Subject: Cold-flow tester for fuel labs, with automatic sampling

Hello,

We sell laboratory instruments by catalogue to refineries, fuel depots and airport labs. Winter fuel brings them long queues of cloud, pour and freeze point tests, and each result now ties up a technician. We want a cold properties analyzer with an autosampler that works through 48 vials unattended. We expect to sell 100 sets a year.

The labs will keep their racks and vials. Two racks must fit, each 248 × 105 × 67 mm with 3 × 8 places at 31 × 29.4 mm. The vials are 24.5 mm across and 97 mm high with their caps, which are 25.5 mm across, with a slit septum. Loaded racks should come out without dismantling anything. An urgent sample must also be testable by hand with the sampler unplugged.

The specimen must reach −80 °C in a room at up to 30 °C. A test may hold 0.2 mL in the cell and use 10 mL from the vial, flushing included. The operator stands, and works from a 15 inch touch screen on the instrument.

Everything, including the waste container, must stand on 1,000 × 750 mm of bench under a shelf at 500 mm, and weigh less than 40 kg. It runs from 230 V mains, with 350 W available for everything inside. IEC 61010-1 applies, and spilt fuel must stay away from the electrics. People lean on bench equipment, so 200 N pressed down anywhere on the sampler must neither damage nor tip it. A needle that meets a solid cap must survive.

We are a small instrument maker with a sheet-metal shop and two fitters. The works cost should stay under €14,000 a set, and we have only €10,000 for tooling in total, so please avoid designs that need patient lining-up.

Regards,
Product manager, laboratory instruments

## Design

## What the racks and the cold ask for

Side by side, the two racks put vial centres over a field of 206 × 172 mm. The needle must reach all 48 places and almost touch the glass floor. The cell must hold −80 °C. The hard loads are 200 N on the sampler's free end and a needle stalled on a cap.

Hand testing with the sampler unplugged calls for two units. The analyzer has its own lid, screen and computer. The sampler takes 24 V and a serial link from it.

| Choice | Option | Outcome |
|---|---|---|
| Cold source | Air-cooled Peltier stack | Sink at 40 °C less 116 K is −76 °C, with no heat load at all: loses |
| | Compressor chiller alone | The bought unit stops at −30 °C: loses |
| | Chiller under a Peltier stack | Chosen |
| Vial access | Two crossed slides | A second slide of 172 mm travel, overhanging the beam: loses |
| | One slide and a swinging arm | Chosen |
| Beam support | A post at each end | The outer post stands where the racks come out: loses |
| | Cantilever | Chosen |

## Getting from the room to −80 °C

The chiller removes 100 W at −25 °C. The stack draws 24 V × 2.5 A = 60 W. Glycol runs through twelve 2 × 8 mm channels in a copper sink, which should pass about 14 W/K. The sink then sits 60/14 = 4.3 K above the coolant, near −21 °C. From −20 °C the stack is rated to lift 1.3 W at −88 °C. I estimate 0.9 W into the cup, so the margin is real but small.

Small samples make this possible. On the 10 mm mirror, 0.15 mL stands 150/78.5 = 1.9 mm deep. The nylon chamber floor is a sprung piston that presses cup and stack together with about 200 N. Foam 15 mm thick lags the sink, and a tray below catches drips.

## Moving fuel without mixing samples

A 10.3 mm syringe with 30 mm stroke draws 2.5 mL. The line holds about 1.3 mL, so one stroke fills it and leaves fuel for flushing. At the 2 bar relief setting the plunger needs 0.2 × 83 = 17 N; its actuator runs at 60 N. A planned run of 48 makes 250 mL of waste, 5.2 mL a vial, for a 500 mL bottle.

Fuel enters and leaves through the floor, ahead of a steel bulkhead. Nineteen floor slots drain that front compartment. The supply, computer and cell board stand behind the bulkhead.

## Forty-eight places with a 106 mm arm

The rear row lies 101.5 mm behind the swing axis, so a 100 mm arm would miss it. At 106 mm, the arm serves the left four columns pointing left and the right four pointing right. That needs 326.5° of swing; the stop pins allow 333.5°. The carriage travels 219 mm.

The needle has 122 mm of stroke and stops 1.5 mm above the glass. At the top its bend passes 4.5 mm under the beam. A stripper stops a vial that clings to the needle after it has risen 23 mm, while its foot is still below the rack's lower shelf.

The sampler stands turned 39°, so its open end faces forward and right, and the racks slide out towards the operator.

## A beam held at one end

200 N on the end cap gives 200 × 0.346 = 69 N m at the column. The beam's own screws are 65 mm apart in height and would load the 2 mm column wall with 1,060 N. An 8 mm root plate reaches 63 mm below the beam to five welded studs. Over 132 mm, from the plate's top edge to the studs' mean height, the couple falls to about 520 N, or 580 N with the hand on the outstretched arm.

Two precise guides would need lining up, which the labour limit rules out. One 16 mm shaft carries the carriage. A small profile rail only stops it rolling, through a 0.5 mm spring leaf. A rail 0.5 mm high or low bends the leaf with 17 N and adds about 2 N of drag. A needle stalled over the front row puts 27 × 130.5/26 = 135 N along the leaf, which buckles only near 2,000 N.

## What each axis needs and gets

| Axis | Need | Available |
|---|---|---|
| Travel | About 10 N: 1.4 kg estimated, with friction | 40 N running; 0.45 N m/6.37 mm = 70 N holding |
| Swing | About 0.03 N m for the arm's inertia, estimated | 0.35 N m running; 0.14 × 4 = 0.56 N m holding |
| Needle | About 1 N weight with tube and fuel, plus the septum, to be measured | 18 N running; 0.14 N m/5.09 mm = 27 N at stall |
| Dosing | 17 N | 60 N running |

A stalled needle loads the two swing bearings, 13.5 mm apart, with 27 × 106/13.5 = 212 N. A 6902 bearing takes 2,200 N standing still.

## Pieces for 100 sets and a small tooling purse

| Pieces | Material | Process and what it asks |
|---|---|---|
| Case, column | Steel DC01, 1.5 and 2 mm | Laser and bend; reliefs at corners, panels welded into one cover |
| Column hood, hatch | Aluminium 5052 | Laser; the hood has one bend |
| Sampler base | Aluminium A356 | Sand cast: 6 mm top wall, 2° draft, ribs; then milled |
| Beam | Aluminium 6063-T6 | Extruded with screw ports; only the rail pad is milled along it |
| Carriage, arm plates | Aluminium 6061-T6 | Milled or laser cut |
| Carriage cover, drum, fin, slider | PA12 | Powder printed |
| Heat sink and its cover | Copper | Milled, laser cut, soldered |
| Cell base and wall; chamber floor | Acetal; PA6 | Turned and drilled; the floor is also milled |
| Needle, nozzle, moat drain | Stainless 316 | Tube bending |

Moulds for the printed covers would swallow the tooling money. The base does earn a pattern: milled from solid, it would start as an 8 kg block. Chiller, computer, display, supply, motors, valves and pumps are bought.

## Leads and tubes that move

A flat cable rolls along the beam's floor. Arm leads pass a slip ring and the swing shaft's 9 mm bore. The lid's cable lies in a free loop along its hinge. On each board, no power lead fits a signal lead's socket. Guard sensor and pressure switch both need only two poles. Swapped, they could blind the cup's overheating guard, so the switch has a five-pole socket.

## Building and servicing

Most units drop onto floor studs and are nutted from above; the supply is screwed from below. The cell, sink, tray and pulse valve form one module on three studs. The case cover lifts off after ten side screws; leads to cover and display have loops for this. On the sampler, the beam is tightened first, then the shaft, the carriage with its rail, and the end cap go in from the free end. Corner vials are taught last.

## Check against the brief

| Target | Verdict |
|---|---|
| 48 vials, customers' racks | Met; 4.5 mm of arm and 3.5° of swing to spare at each end |
| Cloud, pour and freeze point | To be tested on fuels of known values: lamp and detector watch for crystals, air pulses for flow |
| Racks come out loaded | Met without the guard: lifted 4 mm, the caps pass 9 mm under the stripper. The guard's door must leave that way free |
| Hand test, sampler unplugged | Met: the lid opens 102° over the cup |
| −80 °C in a 30 °C room | To be tested |
| 0.2 mL in the cell, 10 mL a vial | Met: 0.15 and 5.2 mL as planned |
| 15 inch touch screen, standing | Met: leans back 31° |
| 1,000 × 750 × 500 mm | Met without the guard: about 820 × 645 × 445 mm with bottle, which leaves it 180 mm of width, 105 mm of depth and 55 mm of height |
| Under 40 kg | To be weighed with the rack guard: 34 kg without it |
| 230 V, 350 W inside | To be measured, even with a supply of 93% efficiency: 150 + 96 + 41 + 36 = 323 W, or 347 W from the mains; a usual 88% would draw 367 W |
| IEC 61010-1 and fuel spills | Missed at the needle: nothing yet keeps hands from it while it is driven, so a clear guard round racks and arm must cut the sampler's motors when opened. Its weight and strength are to be worked out; all else is to be tested |
| 200 N on the sampler | To be tested. On the arm, stretched out past the free end: with outer feet 70 mm in from the base's end, it would tip the sampler with 200 × 0.103 = 20.6 N m against about 18 N m of weight. They stand 30 mm in, which leaves 200 × 0.063 = 12.6 N m. Slimmer 6802 bearings, 15.5 mm apart, would get 200 × 106/15.5 = 1,370 N and are sure of only 800 N; the 6902 bearings, 13.5 mm apart, get 200 × 106/13.5 = 1,570 N of their 2,200 N. With the arm pointing forward, the leaf and its screws get 200 × 166/26 = 1,280 N. The two plate screws, 4.5 mm from the plate's rear edge, share 200 × 140/4.5 = 6,220 N; class 8.8 bears 5,100 N each. On the beam: 200 × 0.028 = 5.6 N m, and about 120 MPa estimated in the column, whose steel may yield at 140 MPa |
| Needle on a solid cap | Met: the motor stalls at 27 N; the unguided needle would buckle at about 98 N |
| €14,000 a set | Not costed; open-loop steppers, bought units and the floating rail serve it. Parts and fitters' hours must be summed before release |
| €10,000 tooling | Not costed; folded sheet and printed covers serve it. The beam's die and the base's pattern must be priced first |

These weak spots stay open. There are no encoders, so lost steps show only at homing; the sequence must home before each vial, lest it sample the wrong one. There is no brake, so with the power off only friction and the motor's detent hold the needle up. It could drop onto a hand at the racks, so a 2 N constant-force spring must carry its weight of about 1 N. Where it fits in the fin, clear of belt and slider, is to be worked out. Only the control sequence keeps the arm off the column; whether the arm survives being driven into it with up to 70 N is to be worked out. In the coldest tests a bare band of the cell wall may mist, so it needs foam too.

Open points, which the model that follows doesn't show yet:

- Holding up its release: rack guard, needle spring, foam on the cell wall's bare band, proof that the arm survives the column, and the sums for works cost and tooling.
- To settle before supplies are ordered: their efficiency, with the load measured.

design.py (build123d, millimetres) builds the pieces and their assembly, and ends with product, the parts list, where each made piece names the folder of its shop programs. Its other words: bodies: what moves as one, the first standing still; joins: how the copies of a body hold; joints: a tree, each at 0 in the pose drawn; stops: copies that meet at the end of a range; couples: gears, screws, belts and cables; cables: drawn only; order: each copy with the way it comes from, and how far; show: about six seconds of the product at work; beside: lies by the product; yearly: how many are made in a year; spec: the ratings, loads, sizes and flows of such a product; drives: what moves each axis; tools: tool points with their payload. Part 1 of 6:

FILE: design.py
"""Cloud, pour and freeze point analyzer with a three-axis autosampler for 48 vials."""

import math
from functools import cache

from build123d import *


X, Y, Z = Vector(1, 0, 0), Vector(0, 1, 0), Vector(0, 0, 1)
CUT = Mode.SUBTRACT
PITCH = {2: 0.4, 3: 0.5, 4: 0.7, 5: 0.8, 6: 1, 8: 1}
CLEAR = {2: 2.4, 3: 3.4, 4: 4.5, 5: 5.5, 6: 6.6}
SUNK_HEAD = {3: 6.72, 4: 8.96}

# ---- Analyzer case: x from the left side, y from the nose, z from the bench
CASE_W, CASE_D, CASE_H = 337, 546, 445
SHEET, BEND_R, RELIEF = 1.5, 1.5, 1
FOLD = SHEET + BEND_R
COVER_GAP = 0.5  # on each side between cover and chassis, for paint and weld
SKIRT_X = SHEET + COVER_GAP
MID = CASE_W / 2
FOOT_H = 8
FLOOR = FOOT_H + SHEET
STRIP_Y, STRIP_TOP, SKIRT_TOP, FLANGE = 32, 37.5, 33, 20
NOSE_R, NOSE_Z, NOSE_UNDERCUT, NOSE_LEAN, BROW_R = 30, 74, 28, 32, 55
DECK_Z, THROAT_Y, THROAT_R, THROAT_TOP = 157, 270, 5, 192
CHIN_R, CHIN_AT, SCREEN_LEAN = 30, (282.5, 215.5), 31
CREST_R, CREST_FALL, ROOF_Z, ROOF_R = 27, 36, 428, 4
WINDOW_W, WINDOW_H = 303, 226
SIDE_SCREWS = [(51, 21), (286, 21), (536, 21), (536, 180), (536, 372)]
GILL_AT, GILL_PITCH, GILL_SIZE, GILL_COUNT = (402, 109.5), (6.4, 15.5), (3, 12), (17, 10)
SLOT_SIZE, SLOT_PITCH, THROAT_SLOTS_Z, SIDE_SLOTS_AT = (24.5, 2.2), (29.3, 4.6), 177, (205, 141)
NOSE_SLOT, NOSE_SLOT_PITCH, NOSE_SLOT_COUNT = (3, 12), 6.4, 51
BADGE_SIZE, BADGE_X, BADGE_UP = (56, 19, 0.6), 47.5, 12
USB_AT, USB_SIZE, BUTTON_AT, BUTTON_D = (250, 22.5), (14.5, 7.5), (296, 24), 19
FEET = [(x, y) for x in (50, CASE_W - 50) for y in (110, 515)]

# ---- Inside the case
PANEL_SIZE, PANEL_BACK, PANEL_HOLES, PANEL_STUDS = (316, 253), 20, (150, 70), (50, 38)
BULKHEAD_Y, BULKHEAD_TOP, BULKHEAD_INSET = 286, 195, 6.5
BULKHEAD_STUDS = [(x, BULKHEAD_Y - 11) for x in (35, MID, CASE_W - 35)]
REAR_STUDS = [(x, CASE_D - 12) for x in (20, 160, 325)]
LEAD_WAYS, WAY_D, BUSH_HOLE = [(32, 112), (85, 62), (183, 62), (230, 60), (274, 66)], 36, 6
FAN_SIZE, FAN_DEPTH, FAN_HOLES = 120, 25, 105
CHILLER_AT, CHILLER_SIZE, CHILLER_HOLES, CONDENSER_Z, CHILLER_BARB_L = (80, 410), (144, 170), (130, 184), 111, 12
REAR_FAN_AT, COMPUTER_AT, INLET_AT, DRYER_AT, OUTLET_AT = (90, 300), (245, 300), (285, 85), (110, 195), (225, 85)
COMPUTER_SIZE, COMPUTER_HOLES, INLET_SIZE, INLET_HOLES, DRYER_D, DRYER_HOLES = (150, 130, 45), (136, 116), (28, 48), 40, 40, 54
COMPUTER_PORTS = [(-45, 30, 14.5, 16), (-15, 30, 12.5, 11.5), (15, 30, 16.5, 14), *[(x, z, 19.5, 11) for x in (-30, 30) for z in (-5, -35)]]
PORT_D, TUBE_WAY_AT, BOTTLE_AT, BOTTLE_D, BOTTLE_H = 8, (308, 236), (150, 610), 70, 160
LEAK_SLOTS = [(MID, 261, 11), (MID, 157, 1), (MID, 97, 7), (100, 300, 3)]  # rows in the wet front's floor and under the chiller's ports: middle and count
EARTH_AT, REAR_EARTH_AT, COVER_EARTH_AT = (172, 500), (255, 40), (500, 150)
EARTH_PAD_D, EARTH_WASHER_T = 14, 0.5  # bare metal round each earth stud
SUPPLY_AT, SUPPLY_SIZE, SUPPLY_HOLES, SUPPLY_LIFT, SUPPLY_THREAD = (262, 412), (115, 215, 30), (50, 150), 4, 3
FUSES_AT, GAS_PUMP_AT, REGULATOR_AT, DRAIN_VALVE_AT, DRAIN_PUMP_AT, RESERVOIR_AT = (168, 400), (58, 228), (116, 228), (160, 228), (204, 228), (40, 88)
FUSE_EARS, UNIT_EARS, VALVE_EARS, RESERVOIR_EARS, EAR_T, FOOT_SPAN = (0, 42), (22, 0), (0, 22), (25, 0), 3, 30  # each unit's ears lie so far to both sides of its middle
FUSE_PLACES = (-14, 0, 14, 28)
DOSER_X, DOSER_Z, DOSER_FRONT, DOSER_REAR, DOSER_W, DOSER_T = 272, 43, 105, 215, 52, 3
DOSER_STUDS = [(DOSER_X + x, DOSER_FRONT + y) for x, y in ((-17, 25), (17, 55), (-17, 85))]
DOSE_HOME_Y, DOSE_HOME_H, DOSE_HOME_GAP, RELIEF_H = 187, 30, 0.6, 24
VALVE_FLANGE, VALVE_SCREWS, VALVE_PILOT, VALVE_FLOOR, SEAT_WASHER = (46, 4), [(-19, 0), (19, 0)], (18, 2), 8, (1, 6.7, 1)
PROBE_SIZE, PROBE_SCREW = (23, 8, 7.4), 9  # flat inductive switch
SYRINGE_L, SYRINGE_BORE, SYRINGE_NOSE, PLUNGER_L, PLUNGER_BUTTON_D, DOSE_STROKE = 45, 10.3, 10, 50, 12, 30
DOSE_HOME_X = PLUNGER_BUTTON_D / 2 + DOSE_HOME_GAP + PROBE_SIZE[1] / 2

# ---- Test cell and lid
CELL_Y, LATCH_Y = 157, 111
LID_W, LID_FRONT, LID_REAR, LID_TOP, LID_GAP = 114, 90, 202, 186.5, 0.5
LID_KNEE, LID_FRONT_RAKE, LID_REAR_RAKE = 166, 7, 4.5
PIVOT_Y, PIVOT_Z, LUG_W, LID_WALL, PIVOT_SEAT = 197, 162.5, 8, 5, (7, 1.4)
KNOB_D, KNOB_H, KNOB_NECK_D, KNOB_NECK_H, STEM_D = 29, 9, 18, 4.5, 8
KNOB_WASHER_T, KNOB_STOP_Z, KNOB_STOP_R, KNOB_STOP_L, KNOB_STOP_SEAT = 0.3, LID_TOP - 6, 3, 12, 5
KNOB_FLAT, KNOB_FLAT_W, KNOB_TURN = 1.3, 4, 90
PILLAR_H, INSULATOR_H, PILLAR_SPAN, SINK_SIZE, SINK_H, PASSAGE_SPAN, PASSAGE_L = 70, 20, 66, 80, 16, 24, 15
CHANNEL_W, CHANNEL_PITCH, CHANNEL_COUNT, CHANNEL_L, CHANNEL_H, HEADER_W, HEADER_H, SINK_COVER_T = 2, 3, 6, 40, 8, 8, 10, 2
CELL_PLATE_PLAN, CELL_PLATE_T = [(68, 103, 5), (245, 103, 5), (245, 199, 5), (39, 199, 5), (39, 180, 5), (68, 165, 5)], 5
CELL_STUDS = [(80, 110), (46, 190), (239, CELL_Y)]  # beside the drip tray, so that a driver reaches their nuts
SINK_Z, FOAM_T, SLEEVE_D, HOSE_D = FLOOR + CELL_PLATE_T + PILLAR_H + INSULATOR_H, 15, 32, 8
SINK_MID, ELBOW_L, ELBOW_AXIS, ELBOW_REACH, EXTENSION_L, GLYCOL_BORE = SINK_Z + SINK_H / 2, 14, 8, 20, 40, 4.6
HOSE_XS = [-SINK_SIZE / 2 - ELBOW_AXIS - out for out in (EXTENSION_L, 0)]  # two straight lanes to the chiller, from the cell's axis
WAYS = [*LEAD_WAYS, *[(MID + x, SINK_MID) for x in HOSE_XS]]
DRIP_POST_H, DRIP_POSTS, DRIP_T, DRIP_FLOOR, DRIP_RIM, DRIP_MARGIN, DRIP_SPOUT = 65, [(-96, 33), (46, 12), (0, -42)], 8, 2, 2.5, 4, (8, 3)
WEEP_AT, WEEP_D = (0, -27), 3  # drains the stack's room into the drip tray
COOLER_Z, COOLER_TIERS = SINK_Z + SINK_H, [(40, 4.2), (30, 4), (20, 4)]
CUP_Z, CUP_D, CUP_H, MIRROR_D, WELL_H = COOLER_Z + sum(h for _, h in COOLER_TIERS), 20, 4, 10, 6.5
MIRROR_Z = CUP_Z + CUP_H
SENSOR_D, SENSOR_SKIN = 1.5, 0.4
CUP_KEY_D, CUP_KEY_L, CUP_KEY_DEPTH, KEY_WAY_W = 2, 6, 3.5, 2.5
GUARD_AT, CUP_SEAL_D, CUP_SEAL_CORD, CUP_SEAL_GROOVE = (2, 1.3), 15, 1.5, (2, 1.2)
CELL_D, CELL_ROOM_D, CHAMBER_D, CELL_BOLT_SPAN, CHAMBER_FLOOR_T, TOP_T = 76, 60, 46, 48, 3, 6
GASKET_T, GASKET_SQUEEZED = 1, 0.8
WALL_Z, WALL_SPIGOT_H, CELL_SPRING = MIRROR_Z + 1, 1.5, (49, 59, 3.5)  # the spring's bore, outside and fitted height
SPRING_Z = WALL_Z - WALL_SPIGOT_H - CELL_SPRING[2]
FLOOR_SEAL_D, FLOOR_SEAL_CORD, FLOOR_GROOVE_D, FLOOR_GROOVE_Z = 42, 2, 42.8, (0.6, 3.3)
CELL_KEY_Z, CELL_KEY_HOLE, CELL_LEADS_Z, CELL_LEADS_D = SPRING_Z - 1.7, 1.95, COOLER_Z + 6.5, 9
TOP_Z, LUG_SPAN = DECK_Z - TOP_T, LID_W - 2 * LID_WALL - 0.4
WALL_H = TOP_Z - GASKET_SQUEEZED - WALL_Z
PORT_Z, LINE_D = MIRROR_Z + 8.3, 1.6
PORTS = {"sample": 0, "purge": 160, "nozzle": 180, "cup": 20, "moat": -20, "vent": 90}
DRAIN_GAP, DRAIN_R, DRAIN_WALL, DRAIN_END, MOAT_DRAIN_R, SUMP = 0.6, 3, 0.4, 44, 17, (4, 1.1)
CUP_DRAIN_R, CUP_DRAIN_D, CUP_NOTCH_H = 6.1, 1, 0.5
NOZZLE_L, NOZZLE_GAP, NOZZLE_LEG, NOZZLE_R, NOZZLE_WALL, NOZZLE_TIP, NOZZLE_DIP, VALVE_Z = 250, 6.5, 108, 4, 0.25, 2.4, 30, 30
SEAL_D, SEAL_CORD, SEAL_GROOVE, SEAL_STRETCH = 50, 2.5, (3.3, 1.6), 1
OPTICS_D, OPTICS_FLANGE, OPTICS_H, OPTICS_SCREWS, LENS_D, LENS_SEAT, APERTURE = 74, 4, 17.5, 65, 6, 3.5, 5
LAMP_R, STATUS_Y, LID_CABLE_AT, LID_CABLE_SLOT, LID_CLIP_X, LID_SWITCH_GAP = 26.5, 131, (23.5, 193), 3, -12, 0.6

# ---- Sampler: x along the beam, y from the base's front edge, z from the bench
SAMPLER_AT, SAMPLER_TURN = (348, 328), -39
BASE_L, BASE_D, BASE_Z, BASE_TOP, BASE_NOSE_R, BASE_CORNERS = 415, 265, 11, 38, 12, (18, 50)
BASE_WALL, BASE_RIM, BASE_RIBS, BASE_BOSS_D, BASE_BOSS_Z, BASE_FILLET = 6, 16, (80, 185, 295), 16, 24, 2
BASE_FEET, BASE_EYE = [(x, y) for x, edge in ((36, 30), (385, 36)) for y in (edge, BASE_D - edge)], (33, 8, 3)  # the outer pair stands far out, for a hand on the stretched arm
TRAY_X, TRAY_INSET, TRAY_T, TRAY_R, TRAY_POCKET, TRAY_HOLE_D, TRAY_LIP = 69, 9, 5, 41, 1, 10, 1.5
TRAY_HOLES, TRAY_SLOTS = [(392, BASE_D / 2 + s * 32) for s in (-1, 1)], [(368, BASE_D / 2 + s * 55) for s in (-1, 1)]
RACK_L, RACK_W, RACK_H, RACK_X, RACK_PITCH, RACK_SHELVES, RACK_POSTS = 248, 105, 67, 235, 110, (30, 59.5), (57.5, 100)
RACK_Z, RACK_YS = BASE_TOP + TRAY_T - TRAY_POCKET, [BASE_D / 2 + s * RACK_PITCH / 2 for s in (-1, 1)]
VIAL_D, VIAL_H, VIAL_PITCH, NECK_D, CAP_D, CAP_H = 24.5, 94, (29.4, 31), 20, 25.5, 12.5
TRAY_SCREWS = [(x, y) for x in (BASE_RIBS[1] - 55, BASE_RIBS[2] + 45) for y in RACK_YS]
COLUMN_X, COLUMN_Y, COLUMN_TOP, COLUMN_T, COLUMN_R, COLUMN_FOOT_T = (2, 67), (10, 255), 433.5, 2, 14, 6
WALL_X = COLUMN_X[1] - COLUMN_T
COLUMN_BOLTS = [(x, y) for x in (30, 56) for y in (66, BASE_D - 66)]
HATCH_AT, HATCH_SIZE, HATCH_HOLES, HATCH_GABLE = (34.5, 86), (53, 80), (41, 68), (54, 16)
FOOT_SCREW_AT = (HATCH_AT[0], COLUMN_Y[0], BASE_TOP + COLUMN_FOOT_T / 2)
LINK_Z, LINK_HOLES, JACK_Z = 100, 25, 65  # DE-9
ROOT_T, ROOT_Z, ROOT_SCREWS = 8, 283, [(35, 410), (BASE_D - 25, 410)]
ROOT_STUDS = [*[(y, ROOT_Z + 8) for y in (COLUMN_Y[0] + 12, BASE_D / 2)], *[(COLUMN_Y[1] - 12, ROOT_Z + 8 + 15 * k) for k in range(3)]]  # most by the rear flange, which takes most of the load
HOOD_SCREWS_Y = (60, BASE_D - 60)
BEAM_Y, BEAM_D, BEAM_Z, BEAM_TOP, BEAM_END, BEAM_WALL, BEAM_SLOT = 152, 60, 346, 424, 400, 3, (373, 410)
CAP_T, SCREW_PORT = 13, 6.5
BEAM_PORTS = [(y, z) for y in (BEAM_Y + SCREW_PORT, BEAM_Y + BEAM_D - SCREW_PORT) for z in (BEAM_Z + SCREW_PORT, BEAM_TOP - SCREW_PORT)]

# ---- Axis 1. The carriage's own x and y count from the swing axis
SWING_AT = (330, 117)
FACE = BEAM_Y - SWING_AT[1]
SHAFT_D, SHAFT_AT, SEAT_DEPTH = 16, (60, 381), 5
RAIL_SIZE, RAIL_X, RAIL_Z, RAIL_PAD, PAD_STOCK, RAIL_SCREW_PITCH = (315, 6.5, 9), 235, 402.5, (5, 11), 0.5, 60  # size 9 profile rail on the beam's rear wall
RUNNER_SIZE, RUNNER_X, RUNNER_H, RUNNER_HOLES, RUNNER_RELIEF = (40, 8, 20), 21, 10, (16, 15), 1
SHOE_SIZE, LEAF_W, LEAF_T, LEAF_Z, LEAF_POST_W, LEAF_POST_Y = (24, 9.5, 21), 9, 0.5, 407, 12, (42, 48.9)
RAIL_Y = BEAM_Y + BEAM_D - BEAM_WALL - RAIL_PAD[0]
RUNNER_Y = RAIL_Y - RUNNER_H - SWING_AT[1]
BLOCK_L, BLOCK_Y, BLOCK_Z, NECK_Z, BLOCK_TOP, BUSH_L = 66, (23.5, 48, 90), 369, 375, 392, 20
BUMPER_L, BUMPERS = 25, [(-1, 45, 381), (1, 74.5, 387)]  # end of the block, y and z
TRAVEL = (WALL_X + BUMPER_L + BLOCK_L / 2 - SWING_AT[0], BEAM_END - BUMPER_L - BLOCK_L / 2 - SWING_AT[0])
BELT_PITCH, BELT_W, BELT_T, BELT_CORD, TOOTH_W, TOOTH_H = 2, 6, 0.6, 0.254, 1.2, 0.75
DRIVE_TEETH, PINION_TEETH, WHEEL_TEETH = 20, 16, 64
DRIVE_R, PINION_R, WHEEL_R = (n * BELT_PITCH / 2 / math.pi - BELT_CORD for n in (DRIVE_TEETH, PINION_TEETH, WHEEL_TEETH))
BELT_Z, BELT_Y, DRIVE_X, IDLER_X, IDLER_L, IDLER_SPACER = 401, 47, 30, BEAM_END - 8, 10, 15
RUN_Y, IDLER_Y = BELT_Y - DRIVE_R, BELT_Y - DRIVE_R + PINION_R
LUG_Z, MOUNT_Z, MOUNT_T, MOUNT_TAKE_UP = BELT_Z + 5.5, 386, 2, 6
CLAMP_X, CLAMP_Z, CLAMP_L, CLAMP_SPAN, CLAMP_T, CLAMP_SQUEEZE = -23, 395.2, 20, 11, 4, 0.1
MOUNT_SCREWS = [(SWING_AT[1] + BELT_Y + s * 30, 371) for s in (-1, 1)]
BIG_MOTOR, SMALL_MOTOR, PILOT_D, MOTOR_SHAFT = (42.3, 40, 31), (35.2, 26, 26), 22, 5  # NEMA 17 and NEMA 14: square, length, hole span
TRAVEL_HOME, RIBBON_W, RIBBON_Y, RIBBON_FOLD_X, RIBBON_CLIPS = (84, 383), 13, 75, -6, (190, 10, 60)  # clips: x in the beam, x under the block, y on it

# ---- Axis 2
COWL_R, COWL_T, COWL_EDGE_R = 53.5, 2.5, 4
COWL_GAP, COWL_GUARD_T = 1.5, 1.7  # running gap between the cover and the beam's face
PLATE_T, PLATE_R, PLATE_SCREWS, PLATE_DOWELS = 6, 50, [(s * 26, 29.5) for s in (-1, 1)], [(s * 17, 29.5) for s in (-1, 1)]
PLATE_Z = NECK_Z - PLATE_T
DOWEL_SLOT_SIZE, DOWEL_SLOT_H = (4.5, 3.05), 7
BEARING, BEARING_Z, BEARING_PILOT = (15, 28, 7), 350, 1.5  # 6902
UPPER_BEARING_Z = PLATE_Z + BEARING_PILOT - BEARING[2]
HOUSING_D, HOUSING_FLANGE, HOUSING_SCREW_R, ABUTMENT_D, HOLLOW_D = 34, (48, 4), 20.5, 17.5, 9
WHEEL_Z, WHEEL_W, NUT_H, PINION_AT, MOTOR_PLATE_Z = 377, 9, 4, (30.8, 5), 390
MOTOR_POSTS, COWL_POSTS, JUNCTION_AT = [(20, -27), (39, -21), (43, 28)], [(-41, -12), (-14, -40)], (-4, 29)
RING_POST_AT, RING_Z, RING_D, RING_H = (-8, -28), 395, 12.5, 19.5  # capsule slip ring
STOP_R, STOP_D, STOP_ANGLE, HOME_R, HOME_ANGLE = 26, 6, 270, 31, 225
SWING_HOME = 254  # the flag darkens its sensor up to the stop, so the arm always seeks it the same way
FLAG_ANGLE = HOME_ANGLE - SWING_HOME
STOP_HOLE = STOP_D - 0.03
STOP_GAP = 2 * math.degrees(math.asin(STOP_D / 2 / STOP_R))
SWING = (STOP_ANGLE - 360 + STOP_GAP, STOP_ANGLE - STOP_GAP)
HUB_D, HUB_T, HUB_SCREW_R, HUB_PILOT_D = 34, 4, 13, 14

# ---- Arm and axis 3: the needle lies toward -x of the swing axis
ARM, ARM_Z, ARM_T = 106, 337, 5
ARM_TOP = ARM_Z + ARM_T
DRUM_R, DRUM_TOP, DRUM_Z, DRUM_TAPER, DRUM_T, DRUM_DOME_R, DRUM_EDGE_R = 54, 344, 268, 4.5, 2.5, 320, 6
LOBE_X, LOBE_TOP, LOBE_W, LOBE_R, LOBE_TAPER = -69, 333, 74, 22, 8
DRUM_SCREWS, ACCESS_D = [(44, 0), (0, 44), (22, -38)], 6.5
FIN_X, FIN_Z, FIN_W, FIN_T, FIN_HEEL, FIN_ROOT, FIN_SLOT, FIN_R = -97, 173, 26, 2, -57, -43.5, 6.6, (9, 6)
BAR_X, BAR, SPINE_Y, SPINE_T, SPINE_SCREWS = -88, 6, -10.5, 5, (-64, -45, -26)
LIFT_RUN_X, LIFT_MOTOR_AT, LIFT_TAKE_UP = -77, (-16.5, 308), 2.4
LIFT_IDLERS = [(LIFT_RUN_X + PINION_R, 183), (LIFT_RUN_X + PINION_R, 329), (-42, 285)]
LIFT_HOME = (-83.5, 8.1)
SLIDER_Z, HOLDER_D, HOLDER_Z, HOLDER_H, COLLAR_D, COLLAR_H, COLLAR_SHANK = 305, 17, 313, 8, 15, 7, 10
GUIDE_Z, GUIDE_T, GUIDE_TAIL, POST_AT, STRIPPER_Z, STRIPPER_TOP, TONGUE_T = 175, 6, -81, (-93, -19), 155, 168.5, 4
BAR_Z = GUIDE_Z + GUIDE_T + FIN_T
STROKE = SLIDER_Z - BAR_Z
NEEDLE_D, NEEDLE_TIP, NEEDLE_BEND_Z, NEEDLE_R, NEEDLE_BEND, NEEDLE_TAIL, NEEDLE_TURN = 3, 170, 331, 9, 135, 16, -52
TEE_L, TEE_SOCKET = 32, 6
HOOK_AT, HOOK_D, HOOK_DROP, HOOK_LEAN, HOOK_LEG, HOOK_R, HOOK_BOSS = (-1, 0, 275), 2, 10, 35, 13, 4, (8, 1.5)

# ---- Boards: size, hole span, and each socket's kind and place on the board
BOARD_T, STANDOFF_H, POST_HOLE = 1.6, 8, 1.7  # the hole takes a JST VH socket's square post
# JST series: pitch, length past the end pins, front and back of the body from the pins, height alone and with its plug, amperes
SERIES = {"PH": (2, 1.95, (-2.8, 1.7), 6, 8, 2), "XH": (2.5, 2.45, (-2.9, 2.9), 7, 10, 3), "VH": (3.96, 1.95, (-4.8, 3.7), 11, 16.5, 10)}
SOCKET_NAMES = {("XH", 2): "Two-pole socket", ("XH", 3): "Three-pole socket", ("XH", 4): "Four-pole socket", ("XH", 8): "Lid socket", ("XH", 12): "Carriage socket",
                ("PH", 2): "Signal socket", ("PH", 3): "Link socket", ("PH", 4): "Thermometer socket", ("PH", 5): "Pressure socket", ("VH", 2): "Cooler socket", ("VH", 3): "Thermostat socket", ("VH", 4): "Supply socket"}
STEPPER_BOARD_AT, STEPPER_BOARD, STEPPER_HOLES = (140, 225), (130, 100), (120, 90)
STEPPER_SOCKETS = {"travel motor": ("XH", 4, -38, 41), "travel home": ("XH", 3, -20, 41), "carriage": ("XH", 12, 22, 41), "power": ("XH", 2, -40, -41), "serial": ("PH", 3, -22, -41)}
CELL_BOARD_AT, CELL_BOARD, CELL_HOLES = (232, 138), (170, 105), (160, 95)
CELL_SOCKETS = {"guard": ("PH", 2, 69.5, -43), "cooler": ("VH", 2, 60, -43), "thermometer": ("PH", 4, 48, -43), "drain pump": ("XH", 2, 35, -43), "drain valve": ("XH", 2, 25.5, -43),
                "lid": ("XH", 8, 9, -43), "thermostat": ("VH", 3, -11, -43), "lid switch": ("XH", 3, -26, -43), "doser": ("XH", 4, -42, -43), "sample valve": ("XH", 2, -56, -43),
                "dose home": ("XH", 3, -68, -43), "gas pump": ("XH", 2, 62, 43), "pulse valve": ("XH", 2, 50, 43), "side fan": ("XH", 2, 38, 43), "coolant pump": ("XH", 2, 26, 43),
                "compressor": ("XH", 2, 14, 43), "rear fan": ("XH", 2, 2, 43), "pressure": ("PH", 5, -10, 43), "computer": ("PH", 3, -25, 43), "power": ("VH", 4, -60, 43)}
DETECTOR_BOARD, DETECTOR_HOLES, DETECTOR_PADS, DETECTOR_RECESS = (42, 41), 34, (4, 7.5), (24, 7)
DETECTOR_SOCKETS, SIDE_SOCKET_PITCH, SIDE_SOCKET_Z = {"lid": (8, 9.5, -12.5), "status": (2, -5, 12.5)}, 1.25, 2.2  # on its back, with their mouths toward -x


# ================================================================ Sketch and feature helpers
def polar(r, degrees):
    return Vector(r * math.cos(math.radians(degrees)), r * math.sin(math.radians(degrees)))


def square(span, other=None, about=(0, 0)):
    """The four corners of a hole pattern."""
    return [(about[0] + a * span / 2, about[1] + b * (other or span) / 2) for a in (-1, 1) for b in (-1, 1)]


def pair(step, about=(0, 0)):
    return [(about[0] + s * step[0], about[1] + s * step[1]) for s in (-1, 1)]


def ring_of(r, angles):
    return [tuple(polar(r, a))[:2] for a in angles]


def level(points, z):
    return [(x, y, z) for x, y in points]


def spot(point, way=Z, across=None):
    """A place whose z points along way."""
    return Plane(origin=point, z_dir=way, x_dir=across).location


def track(corners, closed=False, shift=0):
    """Lines through corners (u, v, radius), rounded at each, moved to the left by shift."""
    points, radii, count = [Vector(*c[:2]) for c in corners], [c[2] if len(c) > 2 else 0 for c in corners], len(corners)
    left, turns = lambda way: Vector(-way.Y, way.X), []
    for k, point in enumerate(points):
        come = (point - points[k - 1] if closed or k else points[1] - point).normalized()
        go = (points[(k + 1) % count] - point).normalized() if closed or k < count - 1 else come
        turn = math.atan2(come.cross(go).Z, come.dot(go))
        point = point + (left(come) + left(go)).normalized() * shift / math.cos(turn / 2)
        r = radii[k] and radii[k] - math.copysign(1, turn) * shift
        reach = r * abs(math.tan(turn / 2))
        turns.append((point - come * reach, r and point + (go - come).normalized() * r * (1 / math.cos(turn / 2) - 1), point + go * reach))
    edges = []
    for k, (start, middle, end) in enumerate(turns):
        if isinstance(middle, Vector):
            edges.append(Edge.make_three_point_arc(start, middle, end))
        if (closed or k < count - 1) and (turns[(k + 1) % count][0] - end).length > 1e-6:
            edges.append(Edge.make_line(end, turns[(k + 1) % count][0]))
    return edges


def upward(edges):
    face = Face(Wire(edges))
    return face if face.normal_at().Z > 0 else -face


def outline(*corners):
    """A face with rounded corners."""
    return upward(track(corners, closed=True))


def folded(t, *corners):
    """The section of a folded sheet: corners lie on one face, and the metal lies t to the left of it."""
    near, far = track(corners), track(corners, shift=t)
    return upward([*near, Edge.make_line(near[-1] @ 1, far[-1] @ 1), *far, Edge.make_line(far[0] @ 0, near[0] @ 0)])


def wrapped(*wheels, out=0):
    """The face inside a band that runs anticlockwise round wheels (u, v, radius); a negative radius bears on its back."""
    centres, radii = [Vector(*w[:2]) for w in wheels], [w[2] + out for w in wheels]
    normals = []
    for k in range(len(wheels)):
        span = centres[k] - centres[k - 1]
        normals.append(math.degrees(math.atan2(span.Y, span.X) - math.acos((radii[k - 1] - radii[k]) / span.length)))
    edges = []
    for k, (centre, r) in enumerate(zip(centres, radii)):
        start, end = normals[k], normals[(k + 1) % len(wheels)]
        sweep = (end - start) % 360 if r > 0 else -((start - end) % 360)
        edges.append(Edge.make_line(centres[k - 1] + polar(radii[k - 1], start), centre + polar(r, start)))
        edges.append(Edge.make_three_point_arc(*(centre + polar(r, start + sweep * f) for f in (0, 0.5, 1))))
    return upward(edges)


def prism(face, axis, start, end, mode=Mode.ADD):
    """Extrudes a face along x (drawn in y, z), y (drawn in x, z) or z, from start to end."""
    plane = {"x": Plane.YZ.offset(start), "y": Plane.XZ.offset(-end), "z": Plane.XY.offset(start)}[axis]
    with BuildSketch(plane) as sketch:
        add(face)
    extrude(sketch.sketch, amount=end - start, dir=plane.z_dir, mode=mode)


def slab(x, y, z, mode=Mode.ADD):
    """A block between two values on each axis."""
    with Locations((min(x), min(y), min(z))):
        Box(abs(x[1] - x[0]), abs(y[1] - y[0]), abs(z[1] - z[0]), align=Align.MIN, mode=mode)


def oblong(x, y, r=0):
    return outline((x[0], y[0], r), (x[1], y[0], r), (x[1], y[1], r), (x[0], y[1], r))


def disc(d, at=(0, 0)):
    return Pos(*at) * Face(Wire.make_circle(d / 2))


def slots(points, length, width, rotation=0):
    with BuildSketch(mode=Mode.PRIVATE) as sketch:
        with Locations(*points):
            SlotOverall(length, width, rotation=rotation)
    return sketch.sketch


def grid(about, pitch, count):
    return [(about[0] + (i - (count[0] - 1) / 2) * pitch[0], about[1] + (j - (count[1] - 1) / 2) * pitch[1]) for i in range(count[0]) for j in range(count[1])]


def boss(d, points, way, length, mode=Mode.ADD):
    """Cylinders from points along way."""
    with Locations(*[spot(p, way) for p in points]):
        Cylinder(d / 2, length, align=(Align.CENTER, Align.CENTER, Align.MIN), mode=mode)


def hexagon(flats, point, way, length):
    with BuildSketch(Plane(spot(point, way))) as sketch:
        RegularPolygon(flats / 2, 6, major_radius=False)
    extrude(sketch.sketch, amount=length, dir=way)


def drill(d, points, way, depth, mouth=0):
    """Holes from points along way; mouth is the diameter of a 90 degree countersink or lead-in."""
    boss(d, points, way, depth, CUT)
    if mouth:
        with Locations(*[spot(p, way) for p in points]):
            Cone(mouth / 2, d / 2, (mouth - d) / 2, align=(Align.CENTER, Align.CENTER, Align.MIN), mode=CUT)


def tap(d, points, way, depth):
    """Blind threads, drilled three pitches deeper."""
    drill(d, points, way, depth)
    drill(d - PITCH[d], points, way, depth + 3 * PITCH[d])


def turned(*corners, mode=Mode.ADD):
    """Revolves corners (radius, z, rounding) about z."""
    with BuildSketch(Plane.XZ) as sketch:
        add(outline(*corners))
    revolve(sketch.sketch, Axis.Z, mode=mode)


def bush(bore, outside, length, lead=0.3):
    """A ring that stands on z = 0, with its edges broken."""
    a, b = bore / 2, outside / 2
    turned((a, lead), (a + lead, 0), (b - lead, 0), (b, lead), (b, length - lead), (b - lead, length), (a + lead, length), (a, length - lead))


def wire_along(corners, d, bore=0):
    """Rod or tube bent along corners (x, z, radius)."""
    path = Plane.XZ * Wire(track(corners))
    with BuildSketch(Plane(origin=path @ 0, z_dir=path % 0)) as sketch:
        Circle(d / 2)
        if bore:
            Circle(bore / 2, mode=CUT)
    sweep(sketch.sketch, path)


def apex(centre, r, start, end):
    """The corner (u, v, r) whose rounding has this centre and runs between two directions from it."""
    point = Vector(*centre) + polar(r / math.cos(math.radians(end - start) / 2), (start + end) / 2)
    return (point.X, point.Y, r)


def along(point, heading, u=None, v=None):
    """Where a line from point reaches u or v."""
    slope = math.tan(math.radians(heading))
    return (u, point[1] + (u - point[0]) * slope) if v is None else (point[0] + (v - point[1]) / slope, v)


# ---- The case's side profile, from the lower strip over nose, deck and screen to the back
FACING = 180 - SCREEN_LEAN
NOSE = apex((NOSE_R, NOSE_Z), NOSE_R, 180 - NOSE_LEAN, 270 - NOSE_UNDERCUT)
LIP = along(NOSE, -NOSE_UNDERCUT, u=STRIP_Y)
BROW = (*along(NOSE, 90 - NOSE_LEAN, v=DECK_Z), BROW_R)
THROAT = (THROAT_Y, DECK_Z, THROAT_R)
CHIN_ANGLE = 180 + math.degrees(math.acos((CHIN_AT[0] - THROAT_Y) / CHIN_R))
CHIN_END = tuple(Vector(*CHIN_AT) + polar(CHIN_R, CHIN_ANGLE))[:2]
BEZEL_END = tuple(Vector(*CHIN_AT) + polar(CHIN_R, CHIN_ANGLE - 2))[:2]
CHIN = apex(CHIN_AT, CHIN_R, FACING, CHIN_ANGLE)
CREST_AT = along(tuple(Vector(*CHIN_AT) + polar(CHIN_R - CREST_R, FACING)), 90 - SCREEN_LEAN, v=CASE_H - CREST_R)
CREST = apex(CREST_AT, CREST_R, 90 - CREST_FALL, FACING)
ROOF = (*along(CREST, -CREST_FALL, v=ROOF_Z), ROOF_R)


def case_plane(point, facing):
    """A plane on the case's skin, at its middle, looking outward."""
    return Plane(origin=(MID, point.X, point.Y), x_dir=X, z_dir=(0, *tuple(polar(1, facing))[:2]))


SCREEN = case_plane((Vector(*CHIN_AT) + Vector(*CREST_AT) + polar(CHIN_R + CREST_R, FACING)) / 2, FACING)
NOSE_UNDER = case_plane((Vector(*LIP) + Vector(NOSE_R, NOSE_Z) + polar(NOSE_R, 270 - NOSE_UNDERCUT)) / 2, 270 - NOSE_UNDERCUT)
NOSE_FACE = case_plane(Vector(NOSE_R, NOSE_Z) + polar(NOSE_R, 180 - NOSE_LEAN), 180 - NOSE_LEAN)
NOZZLE_DROP = PORT_Z - VALVE_Z
NOZZLE_RETURN = NOZZLE_L - NOZZLE_LEG - NOZZLE_DROP + (2 - math.pi) * NOZZLE_R
PULSE_VALVE_AT = (MID - NOZZLE_GAP - NOZZLE_LEG + NOZZLE_RETURN + 12, CELL_Y)
LID_OPEN = math.degrees(math.atan2(LID_TOP - PIVOT_Z, LID_REAR - LID_REAR_RAKE - PIVOT_Y) + math.asin((PIVOT_Z - DECK_Z) / math.hypot(LID_TOP - PIVOT_Z, LID_REAR - LID_REAR_RAKE - PIVOT_Y)))
USB_SCREWS = [(USB_AT[0] + s * 9, STRIP_Y + 18) for s in (-1, 1)]
FLOOR_SCREWS = [*square(*SUPPLY_HOLES, SUPPLY_AT), *USB_SCREWS]
PILLARS = square(PILLAR_SPAN, about=(MID, CELL_Y))
CELL_PLATE_SCREWS = [*PILLARS, *pair((0, FOOT_SPAN / 2), PULSE_VALVE_AT), *[(MID + x, CELL_Y + y) for x, y in DRIP_POSTS]]
# Studs in the floor place each unit, and nuts from above hold it: the foot's thickness, and the studs
FOOTINGS = {"units": (EAR_T, [*pair(FUSE_EARS, FUSES_AT), *pair(UNIT_EARS, GAS_PUMP_AT), *pair(UNIT_EARS, REGULATOR_AT), *pair(VALVE_EARS, DRAIN_VALVE_AT), *pair(UNIT_EARS, DRAIN_PUMP_AT),
                              *pair(RESERVOIR_EARS, RESERVOIR_AT)]),
            "chiller": (EAR_T, square(*CHILLER_HOLES, CHILLER_AT)), "doser": (DOSER_T, DOSER_STUDS), "cell": (CELL_PLATE_T, CELL_STUDS), "bulkhead": (SHEET, BULKHEAD_STUDS), "rear": (SHEET, REAR_STUDS)}
FLOOR_STUDS = [(unit, t, at) for unit, (t, places) in FOOTINGS.items() for at in places]
CLINCH_D, STANDOFF_D, STUD_HOLE = 5.4, 4.2, 5
CLINCH = {3: (STANDOFF_D, 6.3, 1.5), 4: (CLINCH_D, 7.9, 2)}  # shank, body and height


# ================================================================ Analyzer: sheet metal
def make_chassis():
    inner, outer = SKIRT_X + FOLD + RELIEF, CASE_W - SKIRT_X - FOLD - RELIEF
    with BuildPart() as piece:
        tray = folded(SHEET, (SKIRT_X, SKIRT_TOP), (SKIRT_X, FOOT_H, FOLD), (CASE_W - SKIRT_X, FOOT_H, FOLD), (CASE_W - SKIRT_X, SKIRT_TOP))
        prism(tray, "y", STRIP_Y + FOLD + RELIEF, CASE_D - FLANGE - 2)
        prism(folded(SHEET, (STRIP_Y, STRIP_TOP), (STRIP_Y, FOOT_H, FOLD), (CASE_D, FOOT_H)), "x", inner, outer)
        slab((SKIRT_X, CASE_W - SKIRT_X), (STRIP_Y, STRIP_Y + SHEET), (FOOT_H + FOLD + RELIEF, STRIP_TOP))
        prism(Pos(*USB_AT) * oblong(*[(-s / 2, s / 2) for s in USB_SIZE], 0.5), "y", STRIP_Y, STRIP_Y + SHEET, CUT)
        drill(BUTTON_D + 0.2, [(BUTTON_AT[0], STRIP_Y, BUTTON_AT[1])], Y, SHEET)
        drill(CLINCH_D, [(0, y, z) for y, z in SIDE_SCREWS[:2]], X, CASE_W)
        drill(CLEAR[4], level(FLOOR_SCREWS, FOOT_H), Z, SHEET)
        drill(4, level([EARTH_AT, *[at for _, _, at in FLOOR_STUDS]], FOOT_H), Z, SHEET)
        drill(WAY_D, [(*TUBE_WAY_AT, FOOT_H)], Z, SHEET)  # fuel comes in and leaves here, ahead of the bulkhead
        prism(slots([p for x, y, count in LEAK_SLOTS for p in grid((x, y), SLOT_PITCH, (count, 1))], *SLOT_SIZE), "z", FOOT_H, FLOOR, CUT)  # melt water and spills fall out
    return piece.part


def side_plate():
    prism(outline((STRIP_Y, FOOT_H), LIP, NOSE, BROW, THROAT, CHIN_END, CHIN, CREST, ROOF, (CASE_D, ROOF_Z), (CASE_D, FOOT_H)), "x", 0, SHEET)
    drill(CLEAR[4], [(0, y, z) for y, z in SIDE_SCREWS], X, SHEET)


def make_left_side():
    long_rows = grid(GILL_AT, GILL_PITCH, (GILL_COUNT[0], GILL_COUNT[1] - 2))
    end_rows = grid(GILL_AT, (GILL_PITCH[0], GILL_PITCH[1] * (GILL_COUNT[1] - 1)), (GILL_COUNT[0] - 4, 2))
    with BuildPart() as piece:
        side_plate()
        prism(slots(long_rows + end_rows, GILL_SIZE[1], GILL_SIZE[0], 90), "x", 0, SHEET, CUT)
    return piece.part


def make_right_side():
    with BuildPart() as piece:
        side_plate()
        prism(slots(grid(SIDE_SLOTS_AT, SLOT_PITCH, (9, 4)), *SLOT_SIZE), "x", 0, SHEET, CUT)
    return piece.part


def make_nose():
    with BuildPart() as piece:
        prism(folded(-SHEET, LIP, NOSE, BROW, THROAT, (THROAT_Y, THROAT_TOP)), "x", SHEET, CASE_W - SHEET)
        with BuildSketch(NOSE_UNDER):
            add(slots(grid((0, 0), (NOSE_SLOT_PITCH, 0), (NOSE_SLOT_COUNT, 1)), NOSE_SLOT[1], NOSE_SLOT[0], 90))
        extrude(amount=-SHEET, mode=CUT)
        prism(slots(grid((MID, THROAT_SLOTS_Z), SLOT_PITCH, (11, 3)), *SLOT_SIZE), "y", THROAT_Y, THROAT_Y + SHEET, CUT)
        prism(oblong((MID - LID_W / 2 - 0.7, MID + LID_W / 2 + 0.7), (LID_FRONT - 0.7, LID_REAR + 0.7), 1), "z", DECK_Z - SHEET, DECK_Z, CUT)  # the cover lifts off over the shut lid
    return piece.part


def make_bezel():
    with BuildPart() as piece:
        prism(folded(-SHEET, BEZEL_END, apex(CHIN_AT, CHIN_R, FACING, CHIN_ANGLE - 2), CREST, ROOF, (CASE_D, ROOF_Z)), "x", SHEET, CASE_W - SHEET)
        with BuildSketch(SCREEN):
            RectangleRounded(WINDOW_W, WINDOW_H, 1)
        extrude(amount=-SHEET, mode=CUT)
    return piece.part


def make_rear_panel():
    face, top = CASE_D - SHEET, ROOF_Z - SHEET - 0.3
    inner, outer = SKIRT_X + FOLD + RELIEF, CASE_W - SKIRT_X - FOLD - RELIEF
    grille = [p for p in grid(REAR_FAN_AT, (SLOT_PITCH[0], 7), (4, 15)) if math.dist(p, REAR_FAN_AT) < 52]
    on_face = lambda points: [(x, face, z) for x, z in points]
    with BuildPart() as piece:
        prism(folded(SHEET, (CASE_W - SKIRT_X, CASE_D - FLANGE), (CASE_W - SKIRT_X, CASE_D, FOLD), (SKIRT_X, CASE_D, FOLD), (SKIRT_X, CASE_D - FLANGE)), "z", FLOOR + FOLD + RELIEF, top)
        prism(folded(SHEET, (CASE_D - FLANGE, FLOOR), (CASE_D, FLOOR, FOLD), (CASE_D, top)), "x", inner, outer)
        drill(CLINCH_D, [(0, y, z) for y, z in SIDE_SCREWS[2:]], X, CASE_W)
        drill(CLEAR[4], level(REAR_STUDS, FLOOR), Z, SHEET)
        prism(slots(grille, SLOT_SIZE[0], 4), "y", face, CASE_D, CUT)
        for x, z, w, h in [*[(COMPUTER_AT[0] + x, COMPUTER_AT[1] + z, w, h) for x, z, w, h in COMPUTER_PORTS], (*INLET_AT, *INLET_SIZE)]:
            prism(oblong((x - w / 2 - 0.5, x + w / 2 + 0.5), (z - h / 2 - 0.5, z + h / 2 + 0.5), 0.5), "y", face, CASE_D, CUT)
        drill(CLEAR[4], on_face([*square(FAN_HOLES, about=REAR_FAN_AT), *REAR_UNIT_SCREWS]), Y, SHEET)
        drill(DRYER_D + 1, on_face([DRYER_AT]), Y, SHEET)
        drill(4, on_face([REAR_EARTH_AT]), Y, SHEET)
        drill(PORT_D + 0.2, on_face([OUTLET_AT]), Y, SHEET)
    return piece.part


REAR_UNIT_SCREWS = [*square(*COMPUTER_HOLES, COMPUTER_AT), *[(x + s * span / 2, z) for (x, z), span in ((INLET_AT, INLET_HOLES), (DRYER_AT, DRYER_HOLES)) for s in (-1, 1)]]


def make_bulkhead():  # parts the wet front from the electrics
    rear = BULKHEAD_Y + SHEET
    with BuildPart() as piece:
        section = folded(SHEET, (rear - FLANGE - 1, FLOOR), (rear, FLOOR, FOLD), (rear, BULKHEAD_TOP - SHEET, BEND_R), (rear + 9, BULKHEAD_TOP - SHEET))
        prism(section, "x", BULKHEAD_INSET, CASE_W - BULKHEAD_INSET)
        drill(STUD_HOLE, level(BULKHEAD_STUDS, FLOOR), Z, SHEET)
        drill(WAY_D, [(x, BULKHEAD_Y, z) for x, z in WAYS], Y, SHEET)
        drill(STANDOFF_D, [(x, BULKHEAD_Y, z) for x, z in square(*CELL_HOLES, CELL_BOARD_AT)], Y, SHEET)
    return piece.part


def make_display_bracket():  # origin where the display's back meets the side
    with BuildPart() as piece:
        prism(folded(SHEET, (0, -28), (0, 0, FOLD), (-27, 0)), "y", -85, 85)
        drill(CLEAR[4] + 0.5, [(PANEL_HOLES[0] - MID + SHEET, s * PANEL_HOLES[1], 0) for s in (-1, 1)], -Z, SHEET)
        drill(CLEAR[4] + 0.5, [(0, s * PANEL_STUDS[0], PANEL_BACK - PANEL_STUDS[1]) for s in (-1, 1)], -X, SHEET)
    return piece.part


def make_doser_bracket():  # origin on the floor under the valve's flange
    length, axis = DOSER_REAR - DOSER_FRONT, DOSER_Z - FLOOR
    with BuildPart() as piece:
        prism(folded(DOSER_T, (0, axis + 14), (0, 0, 2 * DOSER_T), (length, 0, 2 * DOSER_T), (length, axis + 23)), "x", -DOSER_W / 2, DOSER_W / 2)
        drill(VALVE_PILOT[0] + 0.2, [(0, 0, axis)], Y, DOSER_T)
        drill(3, [(x, 0, axis + z) for x, z in VALVE_SCREWS], Y, DOSER_T)
        drill(PILOT_D + 0.3, [(0, length, axis)], -Y, DOSER_T)
        drill(CLEAR[3], [(x, length, z) for x, z in square(BIG_MOTOR[2], about=(0, axis))], -Y, DOSER_T)
        drill(STUD_HOLE, [(x - DOSER_X, y - DOSER_FRONT, 0) for x, y in DOSER_STUDS], Z, DOSER_T)
        drill(STANDOFF_D, [(DOSE_HOME_X + PROBE_SCREW, DOSE_HOME_Y - DOSER_FRONT, 0)], Z, DOSER_T)
    return piece.part


def make_cell_plate():  # cell, drip tray, nozzle and pulse valve go in and come out on it as one module; z = 0 is the floor
    with BuildPart() as piece:
        prism(outline(*CELL_PLATE_PLAN), "z", 0, CELL_PLATE_T)
        prism(Pos(MID, CELL_Y) * oblong((-60, 36), (-24, 24), 5), "z", 0, CELL_PLATE_T, CUT)
        drill(CLEAR[4], level(CELL_PLATE_SCREWS, 0), Z, CELL_PLATE_T, SUNK_HEAD[4])
        drill(STUD_HOLE, level(CELL_STUDS, 0), Z, CELL_PLATE_T)
    return piece.part


# ================================================================ Analyzer: test cell, each piece about the cell's axis
CELL_BOLTS = square(CELL_BOLT_SPAN)
CUP_SENSOR_Z = CUP_H - SENSOR_SKIN - SENSOR_D / 2
LID_Z, KEYHOLE = DECK_Z + LID_GAP, (19.5, STEM_D + 0.6, LATCH_Y - CELL_Y - 1.25)
LID_SECTION = [(y - CELL_Y, z - LID_Z) for y, z in ((LID_FRONT, LID_Z), (PIVOT_Y + 1.5, LID_Z), (LID_REAR, PIVOT_Z - 1.5), (LID_REAR, PIVOT_Z + 1.5),
                                                    (LID_REAR - LID_REAR_RAKE, LID_TOP), (LID_FRONT + LID_FRONT_RAKE, LID_TOP), (LID_FRONT, LID_KNEE))]
LATCH_PIN_D, LATCH_PIN_L, CLIP_GROOVE, CLIP_T = 4, 14, 6, 0.7  # the pin's end is the lid switch's target
LID_SWITCH_X = LATCH_PIN_L / 2 + LID_SWITCH_GAP + PROBE_SIZE[1] / 2
KNOB_STOP_Y, LATCH_PIN_WAY = LATCH_Y - KNOB_STOP_R - KNOB_STOP_L, polar(1, -KNOB_TURN / 2)
SINK_PLAN = oblong(*[(-SINK_SIZE / 2, SINK_SIZE / 2)] * 2, 3)
PIVOT, LID_H, LID_POCKET_H, LID_NOTCH_H, LUG_TOP, KEY_RECESS_H = PIVOT_Y - CELL_Y, LID_TOP - LID_Z, 25.5, 14, PIVOT_Z - TOP_Z + 4, 1.5

TOP_PLAN = oblong((-LID_W / 2, LID_W / 2), (LID_FRONT - CELL_Y, LID_REAR - CELL_Y), 2)
TOP_LUGS = [oblong(sorted((s * LUG_SPAN / 2, s * (LUG_SPAN / 2 - LUG_W))), (PIVOT - 4.5, PIVOT + 4.5), 2) for s in (-1, 1)]
KEY_SLOT, KEY_RECESS = slots([(0, KEYHOLE[2])], *KEYHOLE[:2], 90), slots([(0, KEYHOLE[2])], KEYHOLE[0] + 3, 15, 90)
GROOVE_D = (SEAL_D + SEAL_STRETCH, SEAL_D + SEAL_STRETCH + 2 * SEAL_GROOVE[0])  # the ring is stretched 2% onto the inner wall, and stays when the lid opens
CUP_GROOVE_D = (CUP_SEAL_D, CUP_SEAL_D + 2 * CUP_SEAL_GROOVE[0])
LID_POCKET = oblong((-29, 29), (-35, PIVOT - 2.5), 5.5)
LID_NOTCHES = [oblong(sorted((s * (LID_W / 2 - LID_WALL), s * (LUG_SPAN / 2 - LUG_W - 1))), (PIVOT - 10, PIVOT + 12), 3.5) for s in (-1, 1)]
CABLE_NOTCH = oblong((LID_CABLE_AT[0] - 5.5, LID_CABLE_AT[0] + 5.5), (PIVOT - 15, PIVOT + 12), 3.5)
SPIGOT_H, LEAD_SLOT_W, WEB_D, MOAT_D, KEY_RAMP = 2.5, 8, (24, 39), (21, 39), 1
FLOOR_LIP_H, FLOOR_FLANGE_D, FLOOR_FLANGE_Z = 4.6, CELL_ROOM_D - 0.6, (SPRING_Z - MIRROR_Z - CHAMBER_FLOOR_T, SPRING_Z - MIRROR_Z)
CUP_DRAIN_AT, SUMP_AT, CELL_KEY_L, CELL_KEY_WAY = polar(CUP_DRAIN_R, PORTS["cup"]), polar(MOAT_DRAIN_R, PORTS["moat"]), 10, (4.5, KEY_WAY_W)
JACKET_HALF, THERMOSTAT_END, JACKET_LEAD_W = SINK_SIZE / 2 + FOAM_T, SINK_SIZE / 2 + 12, 3
JACKET_X, JACKET_WING_Y = (-JACKET_HALF - EXTENSION_L - ELBOW_L, THERMOSTAT_END + 8), -PASSAGE_SPAN / 2 - 7 - FOAM_T
JACKET_PLAN = outline((-JACKET_HALF, -JACKET_HALF, 12), (JACKET_X[1], -JACKET_HALF, 12), (JACKET_X[1], JACKET_HALF, 12), (JACKET_X[0], JACKET_HALF, 4), (JACKET_X[0], JACKET_WING_Y, 12), (-JACKET_HALF, JACKET_WING_Y, 7))
JACKET_GAPS = [oblong((HOSE_XS[0] - 7.5, -30), (-PASSAGE_SPAN / 2 - 7.5, -PASSAGE_SPAN / 2 + 7.5), 3), oblong((HOSE_XS[0] - 7.5, HOSE_XS[0] + 7.5), (-PASSAGE_SPAN / 2 - 7.5, JACKET_HALF + 6), 3),
               oblong((HOSE_XS[1] - 7.5, HOSE_XS[1] + 11), (PASSAGE_SPAN / 2 - 7.5, JACKET_HALF + 6), 3), oblong((30, THERMOSTAT_END + 1), (-9.5, 9.5), 3)]  # for extension, elbows with their hoses, and thermostat
DRIP_HALF, DRIP_X, DRIP_LEG = JACKET_HALF + DRIP_MARGIN, (JACKET_X[0] - DRIP_MARGIN, JACKET_X[1] + DRIP_MARGIN), (HOSE_XS[1] + SLEEVE_D / 2 + DRIP_MARGIN, BULKHEAD_Y - 3 - CELL_Y)
DRIP_CORNERS = [(-DRIP_HALF, -DRIP_HALF, 10), (DRIP_X[1], -DRIP_HALF, 10), (DRIP_X[1], DRIP_HALF, 10), (DRIP_LEG[0], DRIP_HALF, 7), (*DRIP_LEG, 8), (DRIP_X[0], DRIP_LEG[1], 8),
                (DRIP_X[0], JACKET_WING_Y - DRIP_MARGIN, 10), (-DRIP_HALF, JACKET_WING_Y - DRIP_MARGIN, 7)]
DRIP_PLAN, DRIP_ROOM = outline(*DRIP_CORNERS), upward(track(DRIP_CORNERS, closed=True, shift=DRIP_RIM))
DRIP_LANDS, DRIP_PILLAR_HOLE = [*[disc(14, at) for at in square(PILLAR_SPAN)], *[disc(12, at) for at in DRIP_POSTS]], 9
CHANNEL_YS = [s * (CHANNEL_W + k * CHANNEL_PITCH) for s in (-1, 1) for k in range(CHANNEL_COUNT)]
HEADER_X, HEADER_Y = (CHANNEL_L / 2, CHANNEL_L / 2 + HEADER_W), max(CHANNEL_YS) + CHANNEL_W / 2 + 1
HEADERS = [oblong(HEADER_X, (-HEADER_Y, HEADER_Y), 3.2), *[oblong((-HEADER_X[1], -HEADER_X[0]), sorted((s * CHANNEL_W / 2, s * HEADER_Y)), 3.2) for s in (-1, 1)]]
sink_cover_plan = lambda play: oblong((-HEADER_X[1] - 4 - play, HEADER_X[1] + 4 + play), (-HEADER_Y - 4 - play, HEADER_Y + 4 + play), 4 + play)
LAMP_AT, LAMP_WAY = Vector(0, -LAMP_R, MIRROR_Z - LID_Z + LAMP_R), Vector(0, 1, -1).normalized()


def make_heat_sink():  # cold plate under the Peltier stack: glycol runs out through six channels and back through six, 14 W/K at 1 L/min
    half = SINK_SIZE / 2
    with BuildPart() as piece:
        prism(SINK_PLAN, "z", 0, SINK_H)
        prism(sink_cover_plan(0.1), "z", 0, SINK_COVER_T, CUT)
        for header in HEADERS:
            prism(header, "z", SINK_COVER_T, SINK_COVER_T + HEADER_H, CUT)
        prism(slots([(0, y) for y in CHANNEL_YS], CHANNEL_L + HEADER_W + CHANNEL_W, CHANNEL_W), "z", SINK_COVER_T, SINK_COVER_T + CHANNEL_H, CUT)
        tap(4, level(CELL_BOLTS, SINK_H), -Z, 10)
        tap(4, level(square(PILLAR_SPAN), 0), Z, 9)
        tap(4, [(half, 0, SINK_H / 2)], -X, 7)
        mouths = [(-half, s * PASSAGE_SPAN / 2, SINK_H / 2) for s in (-1, 1)]
        drill(PORT_D - PITCH[PORT_D], mouths, X, PASSAGE_L)
        drill(PORT_D, mouths, X, 10)
        drill(WEEP_D, [(*WEEP_AT, 0)], Z, SINK_H)
    return piece.part


def make_sink_cover():  # soldered into the sink's underside
    with BuildPart() as piece:
        prism(sink_cover_plan(0), "z", 0, SINK_COVER_T)
    return piece.part
